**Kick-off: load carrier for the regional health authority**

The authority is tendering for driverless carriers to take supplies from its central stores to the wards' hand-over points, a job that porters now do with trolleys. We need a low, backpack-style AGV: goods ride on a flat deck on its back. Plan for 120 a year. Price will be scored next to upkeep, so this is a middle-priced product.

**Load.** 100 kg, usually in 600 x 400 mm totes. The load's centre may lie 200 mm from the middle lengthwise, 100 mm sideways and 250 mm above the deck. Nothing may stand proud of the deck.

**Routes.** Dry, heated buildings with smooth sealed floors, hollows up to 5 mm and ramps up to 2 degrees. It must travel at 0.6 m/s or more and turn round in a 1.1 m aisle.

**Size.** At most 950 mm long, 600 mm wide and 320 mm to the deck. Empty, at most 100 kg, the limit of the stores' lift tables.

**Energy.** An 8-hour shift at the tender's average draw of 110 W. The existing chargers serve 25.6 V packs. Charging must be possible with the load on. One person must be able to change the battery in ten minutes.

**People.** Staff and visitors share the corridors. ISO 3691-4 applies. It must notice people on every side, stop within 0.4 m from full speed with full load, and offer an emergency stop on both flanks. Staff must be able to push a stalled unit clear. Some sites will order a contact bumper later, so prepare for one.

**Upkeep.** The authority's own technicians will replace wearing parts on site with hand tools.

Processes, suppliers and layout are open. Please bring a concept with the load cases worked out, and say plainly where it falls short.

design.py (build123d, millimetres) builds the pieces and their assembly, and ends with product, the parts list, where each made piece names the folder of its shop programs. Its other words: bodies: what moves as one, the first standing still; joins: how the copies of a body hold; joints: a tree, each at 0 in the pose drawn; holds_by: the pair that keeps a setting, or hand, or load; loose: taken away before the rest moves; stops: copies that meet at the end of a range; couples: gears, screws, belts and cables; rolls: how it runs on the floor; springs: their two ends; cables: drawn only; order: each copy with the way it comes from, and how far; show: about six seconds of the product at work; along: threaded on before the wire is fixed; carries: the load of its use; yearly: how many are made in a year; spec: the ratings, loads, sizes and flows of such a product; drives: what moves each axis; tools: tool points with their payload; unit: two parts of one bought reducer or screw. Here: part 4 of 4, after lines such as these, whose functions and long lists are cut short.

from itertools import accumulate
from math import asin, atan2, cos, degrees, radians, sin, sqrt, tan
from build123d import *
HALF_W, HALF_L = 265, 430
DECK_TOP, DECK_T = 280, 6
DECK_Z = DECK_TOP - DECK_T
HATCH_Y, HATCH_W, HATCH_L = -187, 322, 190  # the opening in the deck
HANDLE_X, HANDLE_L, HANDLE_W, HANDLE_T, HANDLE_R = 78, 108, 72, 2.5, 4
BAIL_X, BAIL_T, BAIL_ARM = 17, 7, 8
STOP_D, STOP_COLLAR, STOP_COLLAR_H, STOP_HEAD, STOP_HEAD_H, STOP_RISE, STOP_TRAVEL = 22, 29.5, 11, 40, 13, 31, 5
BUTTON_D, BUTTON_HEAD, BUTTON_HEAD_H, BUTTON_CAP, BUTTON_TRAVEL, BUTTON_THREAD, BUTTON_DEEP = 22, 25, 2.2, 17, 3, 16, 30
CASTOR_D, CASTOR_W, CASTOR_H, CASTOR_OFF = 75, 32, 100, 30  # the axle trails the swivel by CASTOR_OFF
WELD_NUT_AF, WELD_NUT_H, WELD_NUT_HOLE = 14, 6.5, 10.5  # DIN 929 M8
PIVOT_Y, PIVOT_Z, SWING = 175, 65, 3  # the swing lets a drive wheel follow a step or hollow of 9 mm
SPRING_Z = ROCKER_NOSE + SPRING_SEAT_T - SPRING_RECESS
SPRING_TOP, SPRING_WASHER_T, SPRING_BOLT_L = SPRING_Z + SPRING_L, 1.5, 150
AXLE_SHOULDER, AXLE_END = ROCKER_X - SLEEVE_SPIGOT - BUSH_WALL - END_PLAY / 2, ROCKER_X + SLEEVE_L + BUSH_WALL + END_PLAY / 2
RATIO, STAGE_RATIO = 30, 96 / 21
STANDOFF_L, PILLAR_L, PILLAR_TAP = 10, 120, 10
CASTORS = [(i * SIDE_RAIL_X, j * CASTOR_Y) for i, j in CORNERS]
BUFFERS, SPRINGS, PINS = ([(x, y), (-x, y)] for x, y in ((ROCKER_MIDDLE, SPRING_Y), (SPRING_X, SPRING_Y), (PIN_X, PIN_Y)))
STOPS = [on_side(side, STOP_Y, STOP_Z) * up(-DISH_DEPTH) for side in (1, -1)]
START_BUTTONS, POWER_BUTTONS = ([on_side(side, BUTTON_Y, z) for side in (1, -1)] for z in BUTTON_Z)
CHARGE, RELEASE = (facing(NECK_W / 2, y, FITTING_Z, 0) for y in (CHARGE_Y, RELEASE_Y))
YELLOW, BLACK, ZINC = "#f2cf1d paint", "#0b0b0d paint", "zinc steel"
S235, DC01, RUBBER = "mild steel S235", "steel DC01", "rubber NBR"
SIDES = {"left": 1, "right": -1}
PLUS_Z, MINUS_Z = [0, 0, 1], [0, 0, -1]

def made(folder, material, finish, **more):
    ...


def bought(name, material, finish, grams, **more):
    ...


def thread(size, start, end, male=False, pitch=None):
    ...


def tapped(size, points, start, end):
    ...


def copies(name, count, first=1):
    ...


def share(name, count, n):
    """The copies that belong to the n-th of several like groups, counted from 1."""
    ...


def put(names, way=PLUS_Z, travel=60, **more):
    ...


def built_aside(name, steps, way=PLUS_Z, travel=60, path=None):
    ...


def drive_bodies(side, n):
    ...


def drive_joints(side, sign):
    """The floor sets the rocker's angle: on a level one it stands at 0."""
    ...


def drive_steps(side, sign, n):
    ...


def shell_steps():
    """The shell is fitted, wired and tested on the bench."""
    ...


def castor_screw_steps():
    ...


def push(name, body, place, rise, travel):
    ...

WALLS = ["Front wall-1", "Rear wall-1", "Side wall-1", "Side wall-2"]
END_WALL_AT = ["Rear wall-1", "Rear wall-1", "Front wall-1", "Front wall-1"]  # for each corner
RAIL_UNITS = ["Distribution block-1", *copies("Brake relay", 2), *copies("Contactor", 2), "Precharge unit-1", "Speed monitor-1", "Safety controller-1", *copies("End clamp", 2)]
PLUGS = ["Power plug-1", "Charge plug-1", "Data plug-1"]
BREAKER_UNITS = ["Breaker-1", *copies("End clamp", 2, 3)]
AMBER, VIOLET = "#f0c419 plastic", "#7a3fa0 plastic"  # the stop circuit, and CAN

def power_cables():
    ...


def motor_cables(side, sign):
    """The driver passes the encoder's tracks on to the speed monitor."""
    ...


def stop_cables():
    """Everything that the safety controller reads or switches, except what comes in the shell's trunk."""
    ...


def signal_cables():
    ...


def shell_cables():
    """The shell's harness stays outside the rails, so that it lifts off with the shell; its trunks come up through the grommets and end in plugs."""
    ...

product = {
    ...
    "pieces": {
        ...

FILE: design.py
        "Battery mat": made("battery_mat", RUBBER, "black rubber"),
        "Battery clamp": made("battery_clamp", S235, ZINC),
        "Clamp pad": made("clamp_pad", "foam", "black rubber"),
        "Battery": bought("LiFePO4 battery pack 25.6 V 50 Ah, with protection board, thermistor, CAN and a fused charge port", S235, "#24529c paint", 12500),
        "Power plug": bought("polarised two-pole battery connector 75 A with silvered contacts", "PC", "red plastic", 42),
        "Charge plug": bought("polarised two-pole connector 30 A", "PC", "grey plastic", 16),
        "Data plug": bought("polarised three-pole signal connector", "PC", "blue plastic", 10),
        "Fuse box": bought("two-way blade fuse holder with 7.5 A and 3 A fuses", "PA6", "black plastic", 18),
        "Power plate": made("power_plate", "aluminium 5052-H32", "aluminium"),
        "Control shelf": made("control_shelf", "aluminium 5052-H32", "aluminium"),
        "Interface board": made("interface_board", "FR4", "green"),
        "Servo driver": bought("servo driver 24 V, 15 A, 40 A peak, CANopen, with quick-stop input, encoder output and two-channel safe torque off", "aluminium 6063-T6", "#30343a paint", 320),
        "Device rail": bought("top-hat rail EN 60715 35 x 7.5, 240 long", ZINC, ZINC, 81),
        "Breaker": bought("DC circuit breaker and main switch 32 A, with terminal covers, for DIN rail", "PA6", "white plastic", 120),
        "Breaker rail": bought("top-hat rail EN 60715 35 x 7.5, 30 long", ZINC, ZINC, 10),
        "End clamp": bought("snap-on end clamp, 5 wide, for DIN rail", "PA6", "grey plastic", 5),
        "Distribution block": bought("distribution terminal block 100 A, two poles and two fused ways, for DIN rail", "PA6", "#3a6fc4 plastic", 110),
        "Contactor": bought("DC contactor 63 A with mirror contact, 24 V coil with suppressor, for DIN rail", "PA6", "light grey plastic", 240),
        "Precharge unit": bought("precharge relay 24 V with force-guided contacts and a 10 ohm pulse resistor, for DIN rail", "PA6", "grey plastic", 90),
        "Brake relay": bought("relay 24 V 6 A with force-guided contacts, 2 NO + 1 NC, and a brake suppressor, for DIN rail", "PA6", "grey plastic", 80),
        "Safety controller": bought("programmable safety controller 24 V, 20 inputs, 6 safe outputs with off-delay, 8 signal outputs, plug-in terminals, for DIN rail", "PA6", AMBER, 300),
        "Speed monitor": bought("safe speed and direction module 24 V for the safety controller, two encoder inputs, for DIN rail", "PA6", AMBER, 130),
        "Converter": bought("DC-DC converter 18-36 V to 24 V 120 W, short-circuit proof, in a case for chassis mounting", "aluminium 5052-H32", "aluminium", 400),
        "Computer": bought("fanless industrial computer 24 V 20 W with gyro, CAN, Ethernet and audio", "aluminium 6063-T6", "#4a4e55 paint", 850),
        "Wireless router": bought("industrial Wi-Fi router 24 V 4 W, four Ethernet ports, external antennas", S235, "#27476e paint", 240),
        "Loudspeaker": bought("active loudspeaker 66 x 66 x 33 with line input and 5 W amplifier, 24 V", ZINC, "black paint", 160),
        "Cable saddle": bought("self-adhesive flat cable saddle 32 x 16 x 20", "PA6", "white plastic", 2),
        "Deck screw, thread lock": {"bought": "ISO10642 M6x20", "finish": "blackened steel"},
        "Handle screw, thread lock": {"bought": "ISO10642 M3x6", "finish": "zinc steel"},
        "Castor screw, thread lock": {"bought": "ISO7380 M8x16"},
        "Buffer screw, nylon patch": {"bought": "ISO7380 M6x10"},
        "Pillar screw, thread lock": {"bought": "ISO7380 M5x10"},
        "Plate screw, thread lock": {"bought": "ISO7380 M4x6"},
        "Device screw, nylon patch": {"bought": "ISO7380 M4x8"},
        "Board screw, nylon patch": {"bought": "ISO7380 M3x8"},
        "Pivot screw, thread lock": {"bought": "ISO4762 M10x20"},
        "Shell screw, thread lock": {"bought": "ISO4762 M8x25"},
        "Keeper screw, thread lock": {"bought": "ISO4762 M6x12"},
        "Sleeve screw, thread lock": {"bought": "ISO4762 M6x16"},
        "Reducer screw, thread lock": {"bought": "ISO4762 M6x16"},
        "Motor screw, thread lock": {"bought": "ISO4762 M5x16"},
        "Clamp screw, nylon patch": {"bought": "ISO4762 M5x10"},
        "Wheel screw, thread lock": {"bought": "ISO4762 M5x45"},
        "Levelling screw, nylon patch": {"bought": "ISO4762 M3x45"},
        "Spring bolt, thread lock": {"bought": "ISO4017 M8x150"},
        "Spring nut": {"bought": "ISO7040 M8"},
        "Spring cap washer": bought("large or penny washer M8, 30 x 1.5, zinc steel", ZINC, ZINC, 7.67),
        "Washer": {"bought": "ISO7089 M8"},
        "End washer": bought("large washer ISO7093 M10, 30 x 2.5", ZINC, ZINC, 12.2),
        "Rivet nut": bought("blind rivet nut M8, flat head, sheet 0.5-3, steel", ZINC, ZINC, 6.7, threads=[thread(8, (0, 0, -8.5), (0, 0, -16.5))]),
        "Weld nut": bought("hexagon weld nut DIN 929 M8", S235, YELLOW, 6, threads=[thread(8, (0, 0, 0), (0, 0, WELD_NUT_H))]),
        "Device nut": {"bought": "CLINCH M4"},
        "Clamp nut": {"bought": "CLINCH M5"},
        "Board standoff": {"bought": "STANDOFF M3x10"},
        "Plate standoff": bought("hexagon standoff M4 x 10, female-female, 7 across flats, brass", "brass", "brass", 2.78,
                                 threads=tapped(4, [(0, 0)], 0, STANDOFF_L / 2) + tapped(4, [(0, 0)], STANDOFF_L, STANDOFF_L / 2)),
        "Shelf pillar": bought("hexagon standoff M5 x 120, female-female, 8 across flats, steel", ZINC, ZINC, 50,
                               threads=tapped(5, [(0, 0)], 0, PILLAR_TAP) + tapped(5, [(0, 0)], PILLAR_L, PILLAR_L - PILLAR_TAP)),
    },
    "bodies": {
        "chassis": ["Base plate-1"],
        **drive_bodies("left", 1), **drive_bodies("right", 2),
        **{f"castor fork {n}": [f"Castor fork-{n}"] for n in range(1, 5)},
        **{f"castor wheel {n}": [f"Castor wheel-{n}"] for n in range(1, 5)},
        "release": ["Release button-1"],
        "hatch": ["Hatch-1", *copies("Handle dish", 2), *copies("Handle screw, thread lock", 8)],
        **{f"{side} {body}": [f"{piece}-{n}"] for n, side in enumerate(SIDES, 1)
           for body, piece in (("bail", "Handle bail"), ("stop", "Stop button head"), ("start", "Start button cap"), ("power", "Power button cap"))},
    },
    "joins": [
        # frame: MIG fillets
        *[[name, "Base plate-1", "weld"] for name in copies("Castor seat", 4) + copies("Cross member", 2) + copies("Middle post", 2) + copies("Pivot stand", 2) + copies("Pilot pin", 2)
          + copies("Weld nut", 2, 17)],
        *[[name, f"Castor seat-{n}", "weld"] for n in range(1, 5) for name in [f"Corner post-{n}", *share("Weld nut", 4, n)]],
        *[[post, f"End rail-{n}", "weld"] for n in (1, 2) for post in share("Corner post", 2, n)],
        *[[f"Side rail-{n}", name, "weld"] for n in (1, 2) for name in (f"Middle post-{n}", f"Pivot stand-{n}", *copies("End rail", 2))],
        ["Lidar shelf-1", "Corner post-4", "weld"], ["Lidar shelf-2", "Corner post-2", "weld"],
        *[[nut, f"Side rail-{n}", "crimp"] for n in (1, 2) for nut in share("Rivet nut", 3, n) + share("Rivet nut", 2, n + 6)],
        *[[nut, f"End rail-{n}", "crimp"] for n in (1, 2) for nut in share("Rivet nut", 3, n + 2)],
        # shell and deck: TIG seams, ground flush where they show
        *[[name, "Shell top-1", "weld"] for name in WALLS + ["Neck half-1", "Left neck half-1"]],
        *[[end, side, "weld"] for end in WALLS[:2] for side in WALLS[2:]],
        ["Neck half-1", "Left neck half-1", "weld"], ["Screen recess-1", "Front wall-1", "weld"], ["Hatch ledge-1", "Deck-1", "weld"],
        *[[f"{name}-{n}", f"Side wall-{n}", "weld"] for n in (1, 2) for name in ("Stop dish", "Pilot lug")],
        *[[f"Light diffuser-{n}", wall, "glue"] for n, wall in enumerate(END_WALL_AT, 1)],  # with an elastic adhesive
        *[[f"{name}-{n}", f"Light carrier-{n}", "glue"] for n in range(1, 5) for name in ("Light diffuser", "Light strip")],
        *[[sonar, wall, "snap"] for n, wall in enumerate(END_WALL_AT[1:3], 1) for sonar in share("Sonar", 4, n)],
        ["Battery gauge-1", "Rear wall-1", "snap"], *[[name, "Shell top-1", "snap"] for name in copies("Grommet", 2)], *[[f"Pilot grommet-{n}", f"Pilot lug-{n}", "snap"] for n in (1, 2)],
        *[[name, "Shell top-1", "glue"] for name in copies("Junction box", 2) + copies("Cable saddle", 6, 5)],
        ["Panel glass-1", "Touch panel-1", "glue"], ["Gauge glass-1", "Battery gauge-1", "glue"],
        # drives
        *[[f"Spring seat-{n}", f"Rocker-{n}", "weld"] for n in (1, 2)],
        *[[f"Bump stop-{n}", f"Spring bolt, thread lock-{n}", "press"] for n in (1, 2)],
        *[[bush, f"Pivot sleeve-{n}", "press"] for n in (1, 2) for bush in share("Bush", 2, n)],
        *[[f"Reducer sun shaft-{n}", f"Motor rotor-{n}", "press"] for n in (1, 2)],  # a push fit on the shaft, driven by its key
        # electrics
        *[[nut, "Battery cradle-1", "press"] for nut in copies("Clamp nut", 3) + copies("Device nut", 2, 15)],
        *[[nut, "Power plate-1", "press"] for nut in copies("Device nut", 6)],
        *[[nut, "Control shelf-1", "press"] for nut in copies("Device nut", 8, 7) + copies("Board standoff", 6)],
        *[[unit, "Device rail-1", "snap"] for unit in RAIL_UNITS], *[[unit, "Breaker rail-1", "snap"] for unit in BREAKER_UNITS],
        *[[saddle, "Control shelf-1", "glue"] for saddle in copies("Cable saddle", 4)],
        ["Battery mat-1", "Battery cradle-1", "glue"], ["Clamp pad-1", "Battery clamp-1", "glue"],
        *[[plug, "Battery-1", "press"] for plug in PLUGS],  # their sprung contacts hold them, and a hand pulls them out
    ],
    "joints": [
        *drive_joints("left", 1), *drive_joints("right", -1),
        *[{"name": f"castor swivel {n}", "type": "hinge", "on": "chassis", "moves": f"castor fork {n}", "at": [x, y, CASTOR_H], "axis": PLUS_Z} for n, (x, y) in enumerate(CASTORS, 1)],
        *[{"name": f"castor roll {n}", "type": "hinge", "on": f"castor fork {n}", "moves": f"castor wheel {n}", "at": [x, y + CASTOR_OFF, CASTOR_D / 2], "axis": [1, 0, 0]}
          for n, (x, y) in enumerate(CASTORS, 1)],
        {"name": "hatch", "type": "slide", "on": "chassis", "moves": "hatch", "at": [0, HATCH_Y, DECK_Z], "axis": PLUS_Z, "range": [0, 120], "loose": True},
        *[{"name": f"{side} bail", "type": "hinge", "on": "hatch", "moves": f"{side} bail", "at": [sign * (HANDLE_X + BAIL_X), HATCH_Y, DECK_TOP - BAIL_T / 2], "axis": [0, sign, 0],
           "range": [0, 90], "holds_by": "hand"} for side, sign in SIDES.items()],
        # a stop button latches when pushed and lets go with a twist
        *[push(f"{side} stop", f"{side} stop", place, STOP_RISE, STOP_TRAVEL) for side, place in zip(SIDES, STOPS)],
        *[push(f"{side} {name}", f"{side} {name}", place, BUTTON_HEAD_H, BUTTON_TRAVEL) for name, places in (("start", START_BUTTONS), ("power", POWER_BUTTONS)) for side, place in zip(SIDES, places)],
        push("release", "release", RELEASE, BUTTON_HEAD_H, BUTTON_TRAVEL),
    ],
    "stops": [{"joint": f"{side} rocker", "at": angle, "between": [f"{name}-{n}" for name in pair]} for n, side in enumerate(SIDES, 1)
              for angle, pair in ((SWING, ("Rocker", "Buffer")), (-SWING, ("Spring seat", "Bump stop")))],
    "springs": [{"copy": f"Spring-{n}", "from": [f"{side} rocker", [*place, SPRING_Z]], "to": ["chassis", [*place, SPRING_TOP]]} for n, (side, place) in enumerate(zip(SIDES, SPRINGS), 1)],
    "couples": [couple for n, side in enumerate(SIDES, 1) for couple in (
        {"follows": f"{side} rotor", "drive": f"{side} wheel", "ratio": -RATIO, "between": [f"Reducer sun shaft-{n}", f"Reducer ring gear-{n}"], "unit": True},
        {"follows": f"{side} planet carrier", "drive": f"{side} wheel", "ratio": -STAGE_RATIO, "between": [f"Reducer planet-{6 * n}", f"Reducer ring gear-{n}"], "unit": True})],
    # Rails
    #   battery, 25.6 V (20 to 29.2), 50 Ah: one polarised two-pole plug, 6 mm2, 32 A breaker under the hatch, distribution block
    #   charge, 29.2 V 20 A: the socket in the neck, 2 x 4 mm2, the pack's fused charge port
    #   drives, 25.6 V, 2 x 10 A rated and 2 x 30 A for 3 s: block, two 63 A contactors in series, 4 mm2 to each driver
    #   brakes, 25.6 V 0.6 A: block, 3 A fuse under the hatch, two brake relays in series that each break plus and minus; nothing bridges them, and the drivers play no part in it
    #   standby, 24 V 5 A: block, 7.5 A fuse under the hatch, 1.5 mm2, converter, interface board
    #   control, 24 V, about 3.4 A: the board's main switch, which either power button turns on and off; each branch has its own resettable fuse
    #   logic, 3.3 V 0.1 A: a step-down module on the interface board, from standby
    # Stop circuit, yellow cables; no program of the computer or the board can close it
    #   inputs of the safety controller, two each: each stop button, each lidar's protective field, the optional bumper (bridged in the junction boxes until one is fitted),
    #     the charge socket's break contact (closed with no plug in) and the release switch (its NC closed and its NO open at rest); one each: each lidar's slowing field, the start buttons,
    #     the board's watchdog, the feedback loop of contactors and precharge, and that of the brake relays; 20 in all. Speed and direction of each wheel come from the speed monitor, on its bus
    #   its safe outputs: each contactor, each brake relay, and the two channels of torque off; its signal outputs: precharge, the drivers' quick stop, four lines that select the lidars' fields, and its state
    #   fields follow the measured speed and reach out only the way it moves: 0.5 m up to 0.67 m/s, 0.25 m up to 0.3 m/s, and 50 mm up to 0.1 m/s, for docking and backing away; a turn has a ring of its own
    #   something in the slowing field, 1.5 m, brings it down to 0.3 m/s; while a start button is held, it may creep out of an occupied field at 0.1 m/s
    #   every stop is category 1 (SS1): quick stop ramps the motors down at 1 m/s2, in 0.22 m; at standstill, after 0.8 s, or as soon as the speed leaves the ramp, torque goes off and both brake relays drop
    #   after a lidar's stop the contactors stay closed, and it starts by itself when the field has been clear for 2 s
    #   after a stop button, the bumper, the watchdog or a charge plug, both contactors open with the brake relays
    #   a start then needs a start button and every feedback contact at rest: first contactor, 0.5 s of precharge across the second (2.9 A at most), second contactor, torque, brakes
    #   the release switch stops it likewise; while it is held, with no stop button pressed and under 0.3 m/s, the controller closes the brake relays so that the robot can be pushed
    #   the board shuts down with a tenth of the charge left, so that a power button still wakes the controller for this; the controller reports its state to the board, and so to the touch panel
    # Loads and inputs; the cores to one unit, and the small plugs at their ends, are drawn as one cable
    #   each motor (10 A, 30 A peak): its driver's bridge, orange 4 x 1.5 mm2
    #   each brake (24 V 0.3 A, closes when dead): the second brake relay, black 2 x 0.5 mm2
    #   each encoder (5 V): its driver's encoder input, and from the driver's encoder output to the speed monitor, green shielded cables
    #   drivers: CAN and logic supply from the board, violet cable; the computer and the battery's protection board, which gives the state of charge, are on the same bus
    #   drivers' torque off and quick stop: one yellow cable from the safety controller, looped from one to the other
    #   each lidar's supply, field outputs and select inputs: a yellow nine-core cable to the safety controller; charge socket's contact and release switch: a yellow four-core cable each
    #   safety controller with its monitor, its coils and both lidars (1.05 A): the board's safety socket, which also carries watchdog and state
    #   computer (0.9 A), router (0.2 A), loudspeaker (0.3 A): a socket each on the board, grey cables; the speaker's line input comes from the computer
    #   lidars and computer: Ethernet to the router, blue cables; aerials: coaxial to the router
    #   shell: a junction box at each end, linked along the right side; a black trunk to the board's shell socket and a yellow one to a plug of the safety controller
    #   touch panel (0.3 A, RS-485), sonars and gauge (0.15 A, a second RS-485), corner lights (4 x 0.08 A), power buttons and the buttons' lamps: the black trunk
    #   to free the shell, unplug from above: both trunks, both aerials at the router, the charge lead at the battery, and the push-on sockets of charge socket and release switch
    "cables": [*power_cables(), *motor_cables("left", 1), *motor_cables("right", -1), *stop_cables(), *signal_cables(), *shell_cables()],
    "drives": [{"joint": f"{side} wheel", "by": [f"Motor stator-{n}", f"Motor rotor-{n}"], "rated": 17, "peak": 50, "speed": 510, "brake": True} for n, side in enumerate(SIDES, 1)],
    "rolls": {"along": [0, -1, 0], "wheels": [*[[f"{side} wheel", f"Tread-{n}"] for n, side in enumerate(SIDES, 1)], *[[f"castor roll {n}", f"Castor wheel-{n}"] for n in range(1, 5)]]},
    "tools": [{"on": "Deck-1", "at": [0, 0, DECK_TOP], "payload_kg": 100}],
    "carries": [{"on": ["Deck-1"], "newtons": 1000}],
    "order": [  # frame, rockers, shell and deck are each coated once welded, before anything is fitted to them
        put("Base plate-1"), put(copies("Castor seat", 4)), put(copies("Weld nut", 18), PLUS_Z, 20), put(copies("Cross member", 2)), put(copies("Pivot stand", 2)), put(copies("Middle post", 2)),
        put(copies("Corner post", 4)), put(copies("End rail", 2)), put(copies("Side rail", 2)), put("Lidar shelf-1", [1, -1, 0]), put("Lidar shelf-2", [-1, 1, 0]), put(copies("Pilot pin", 2), PLUS_Z, 20),
        put(copies("Rivet nut", 16), PLUS_Z, 30), put(copies("Buffer", 2), PLUS_Z, 20), put(copies("Buffer screw, nylon patch", 2), MINUS_Z, 20),
        *[put([f"Castor plate-{n}", f"Castor fork-{n}", f"Castor wheel-{n}"], MINUS_Z, 110) for n in range(1, 5)], *castor_screw_steps(),
        *built_aside("cradle", [put("Battery cradle-1"), put(copies("Clamp nut", 3) + copies("Device nut", 2, 15), MINUS_Z, 10), put("Fuse box-1"), put(copies("Device screw, nylon patch", 2, 19))],
                     PLUS_Z, 220), put(copies("Plate screw, thread lock", 4)), put("Battery mat-1", PLUS_Z, 220),
        put(["Loudspeaker-1", "Converter-1"]), put(copies("Plate screw, thread lock", 4, 5) + copies("Plate screw, thread lock", 2, 13)), put(copies("Plate standoff", 4) + copies("Shelf pillar", 4), PLUS_Z, 20),
        put(copies("Device screw, nylon patch", 4, 15) + copies("Pillar screw, thread lock", 4), MINUS_Z, 20),
        *built_aside("power plate", [put("Power plate-1"), put(copies("Device nut", 6), MINUS_Z, 10), put(copies("Servo driver", 2) + ["Device rail-1"]), put(copies("Device screw, nylon patch", 6)),
                                     *[put(unit) for unit in RAIL_UNITS]], PLUS_Z, 200), put(copies("Plate screw, thread lock", 4, 9)),
        put("Pivot axle-1", [1, 0, 0], 2 * AXLE_END), put("Keeper-1", PLUS_Z, 30), put(copies("Keeper screw, thread lock", 2), [-1, 0, 0], 20),
        *drive_steps("left", 1, 1), *drive_steps("right", -1, 2),
        *built_aside("control shelf", [put("Control shelf-1"), put(copies("Device nut", 8, 7), MINUS_Z, 10), put(copies("Board standoff", 6), MINUS_Z, 20),
                                       put(["Interface board-1", "Computer-1", "Wireless router-1", "Breaker rail-1"]), put(copies("Board screw, nylon patch", 6) + copies("Device screw, nylon patch", 8, 7)),
                                       *[put(unit) for unit in BREAKER_UNITS]], PLUS_Z, 120),
        put(copies("Pillar screw, thread lock", 4, 5)), put(copies("Cable saddle", 4)),
        put(copies("Levelling pad", 8)), *[put([f"Lidar base-{n}", f"Lidar window-{n}"]) for n in (1, 2)], put(copies("Levelling screw, nylon patch", 8), PLUS_Z, 90),
        *built_aside("shell", shell_steps(), PLUS_Z, 260), put(copies("Washer", 4)), put(copies("Shell screw, thread lock", 4), PLUS_Z, 80), put(copies("Deck spacer", 12), PLUS_Z, 80),
        *built_aside("deck", [put("Deck-1"), put("Hatch ledge-1", MINUS_Z)]), put(copies("Deck screw, thread lock", 12), PLUS_Z, 30),
        put("Battery-1", PLUS_Z, 260), *built_aside("battery clamp", [put("Battery clamp-1"), put("Clamp pad-1", MINUS_Z)], PLUS_Z, 80), put(copies("Clamp screw, nylon patch", 3), PLUS_Z, 80),
        {"put": PLUGS, "path": [[0, 14, 0], [0, 0, 24], [0, -30, 0], [0, 0, 60]]},
        *built_aside("hatch", [put("Hatch-1"), *[put([f"Handle dish-{n}", f"Handle bail-{n}"], PLUS_Z, 30) for n in (1, 2)], put(copies("Handle screw, thread lock", 8), PLUS_Z, 15)]),
    ],
    "show": [
        {"light": True, "seconds": 0.3},
        {"move": {"roll": 600}, "seconds": 2},
        {"move": {"roll": 540, **{f"castor swivel {n}": 180 for n in range(1, 5)}}, "seconds": 0.7},
        {"move": {"roll": 0}, "seconds": 1.5},
        {"move": {"left bail": 90, "right bail": 90}, "seconds": 0.5},
        {"move": {"hatch": 120}, "seconds": 0.8},
    ],
    "spec": {"size": [2 * HALF_L, 2 * HALF_W, DECK_TOP], "grams": 92000,
             "volts": 25.6, "watts": 110, "run_hours": 8},
}
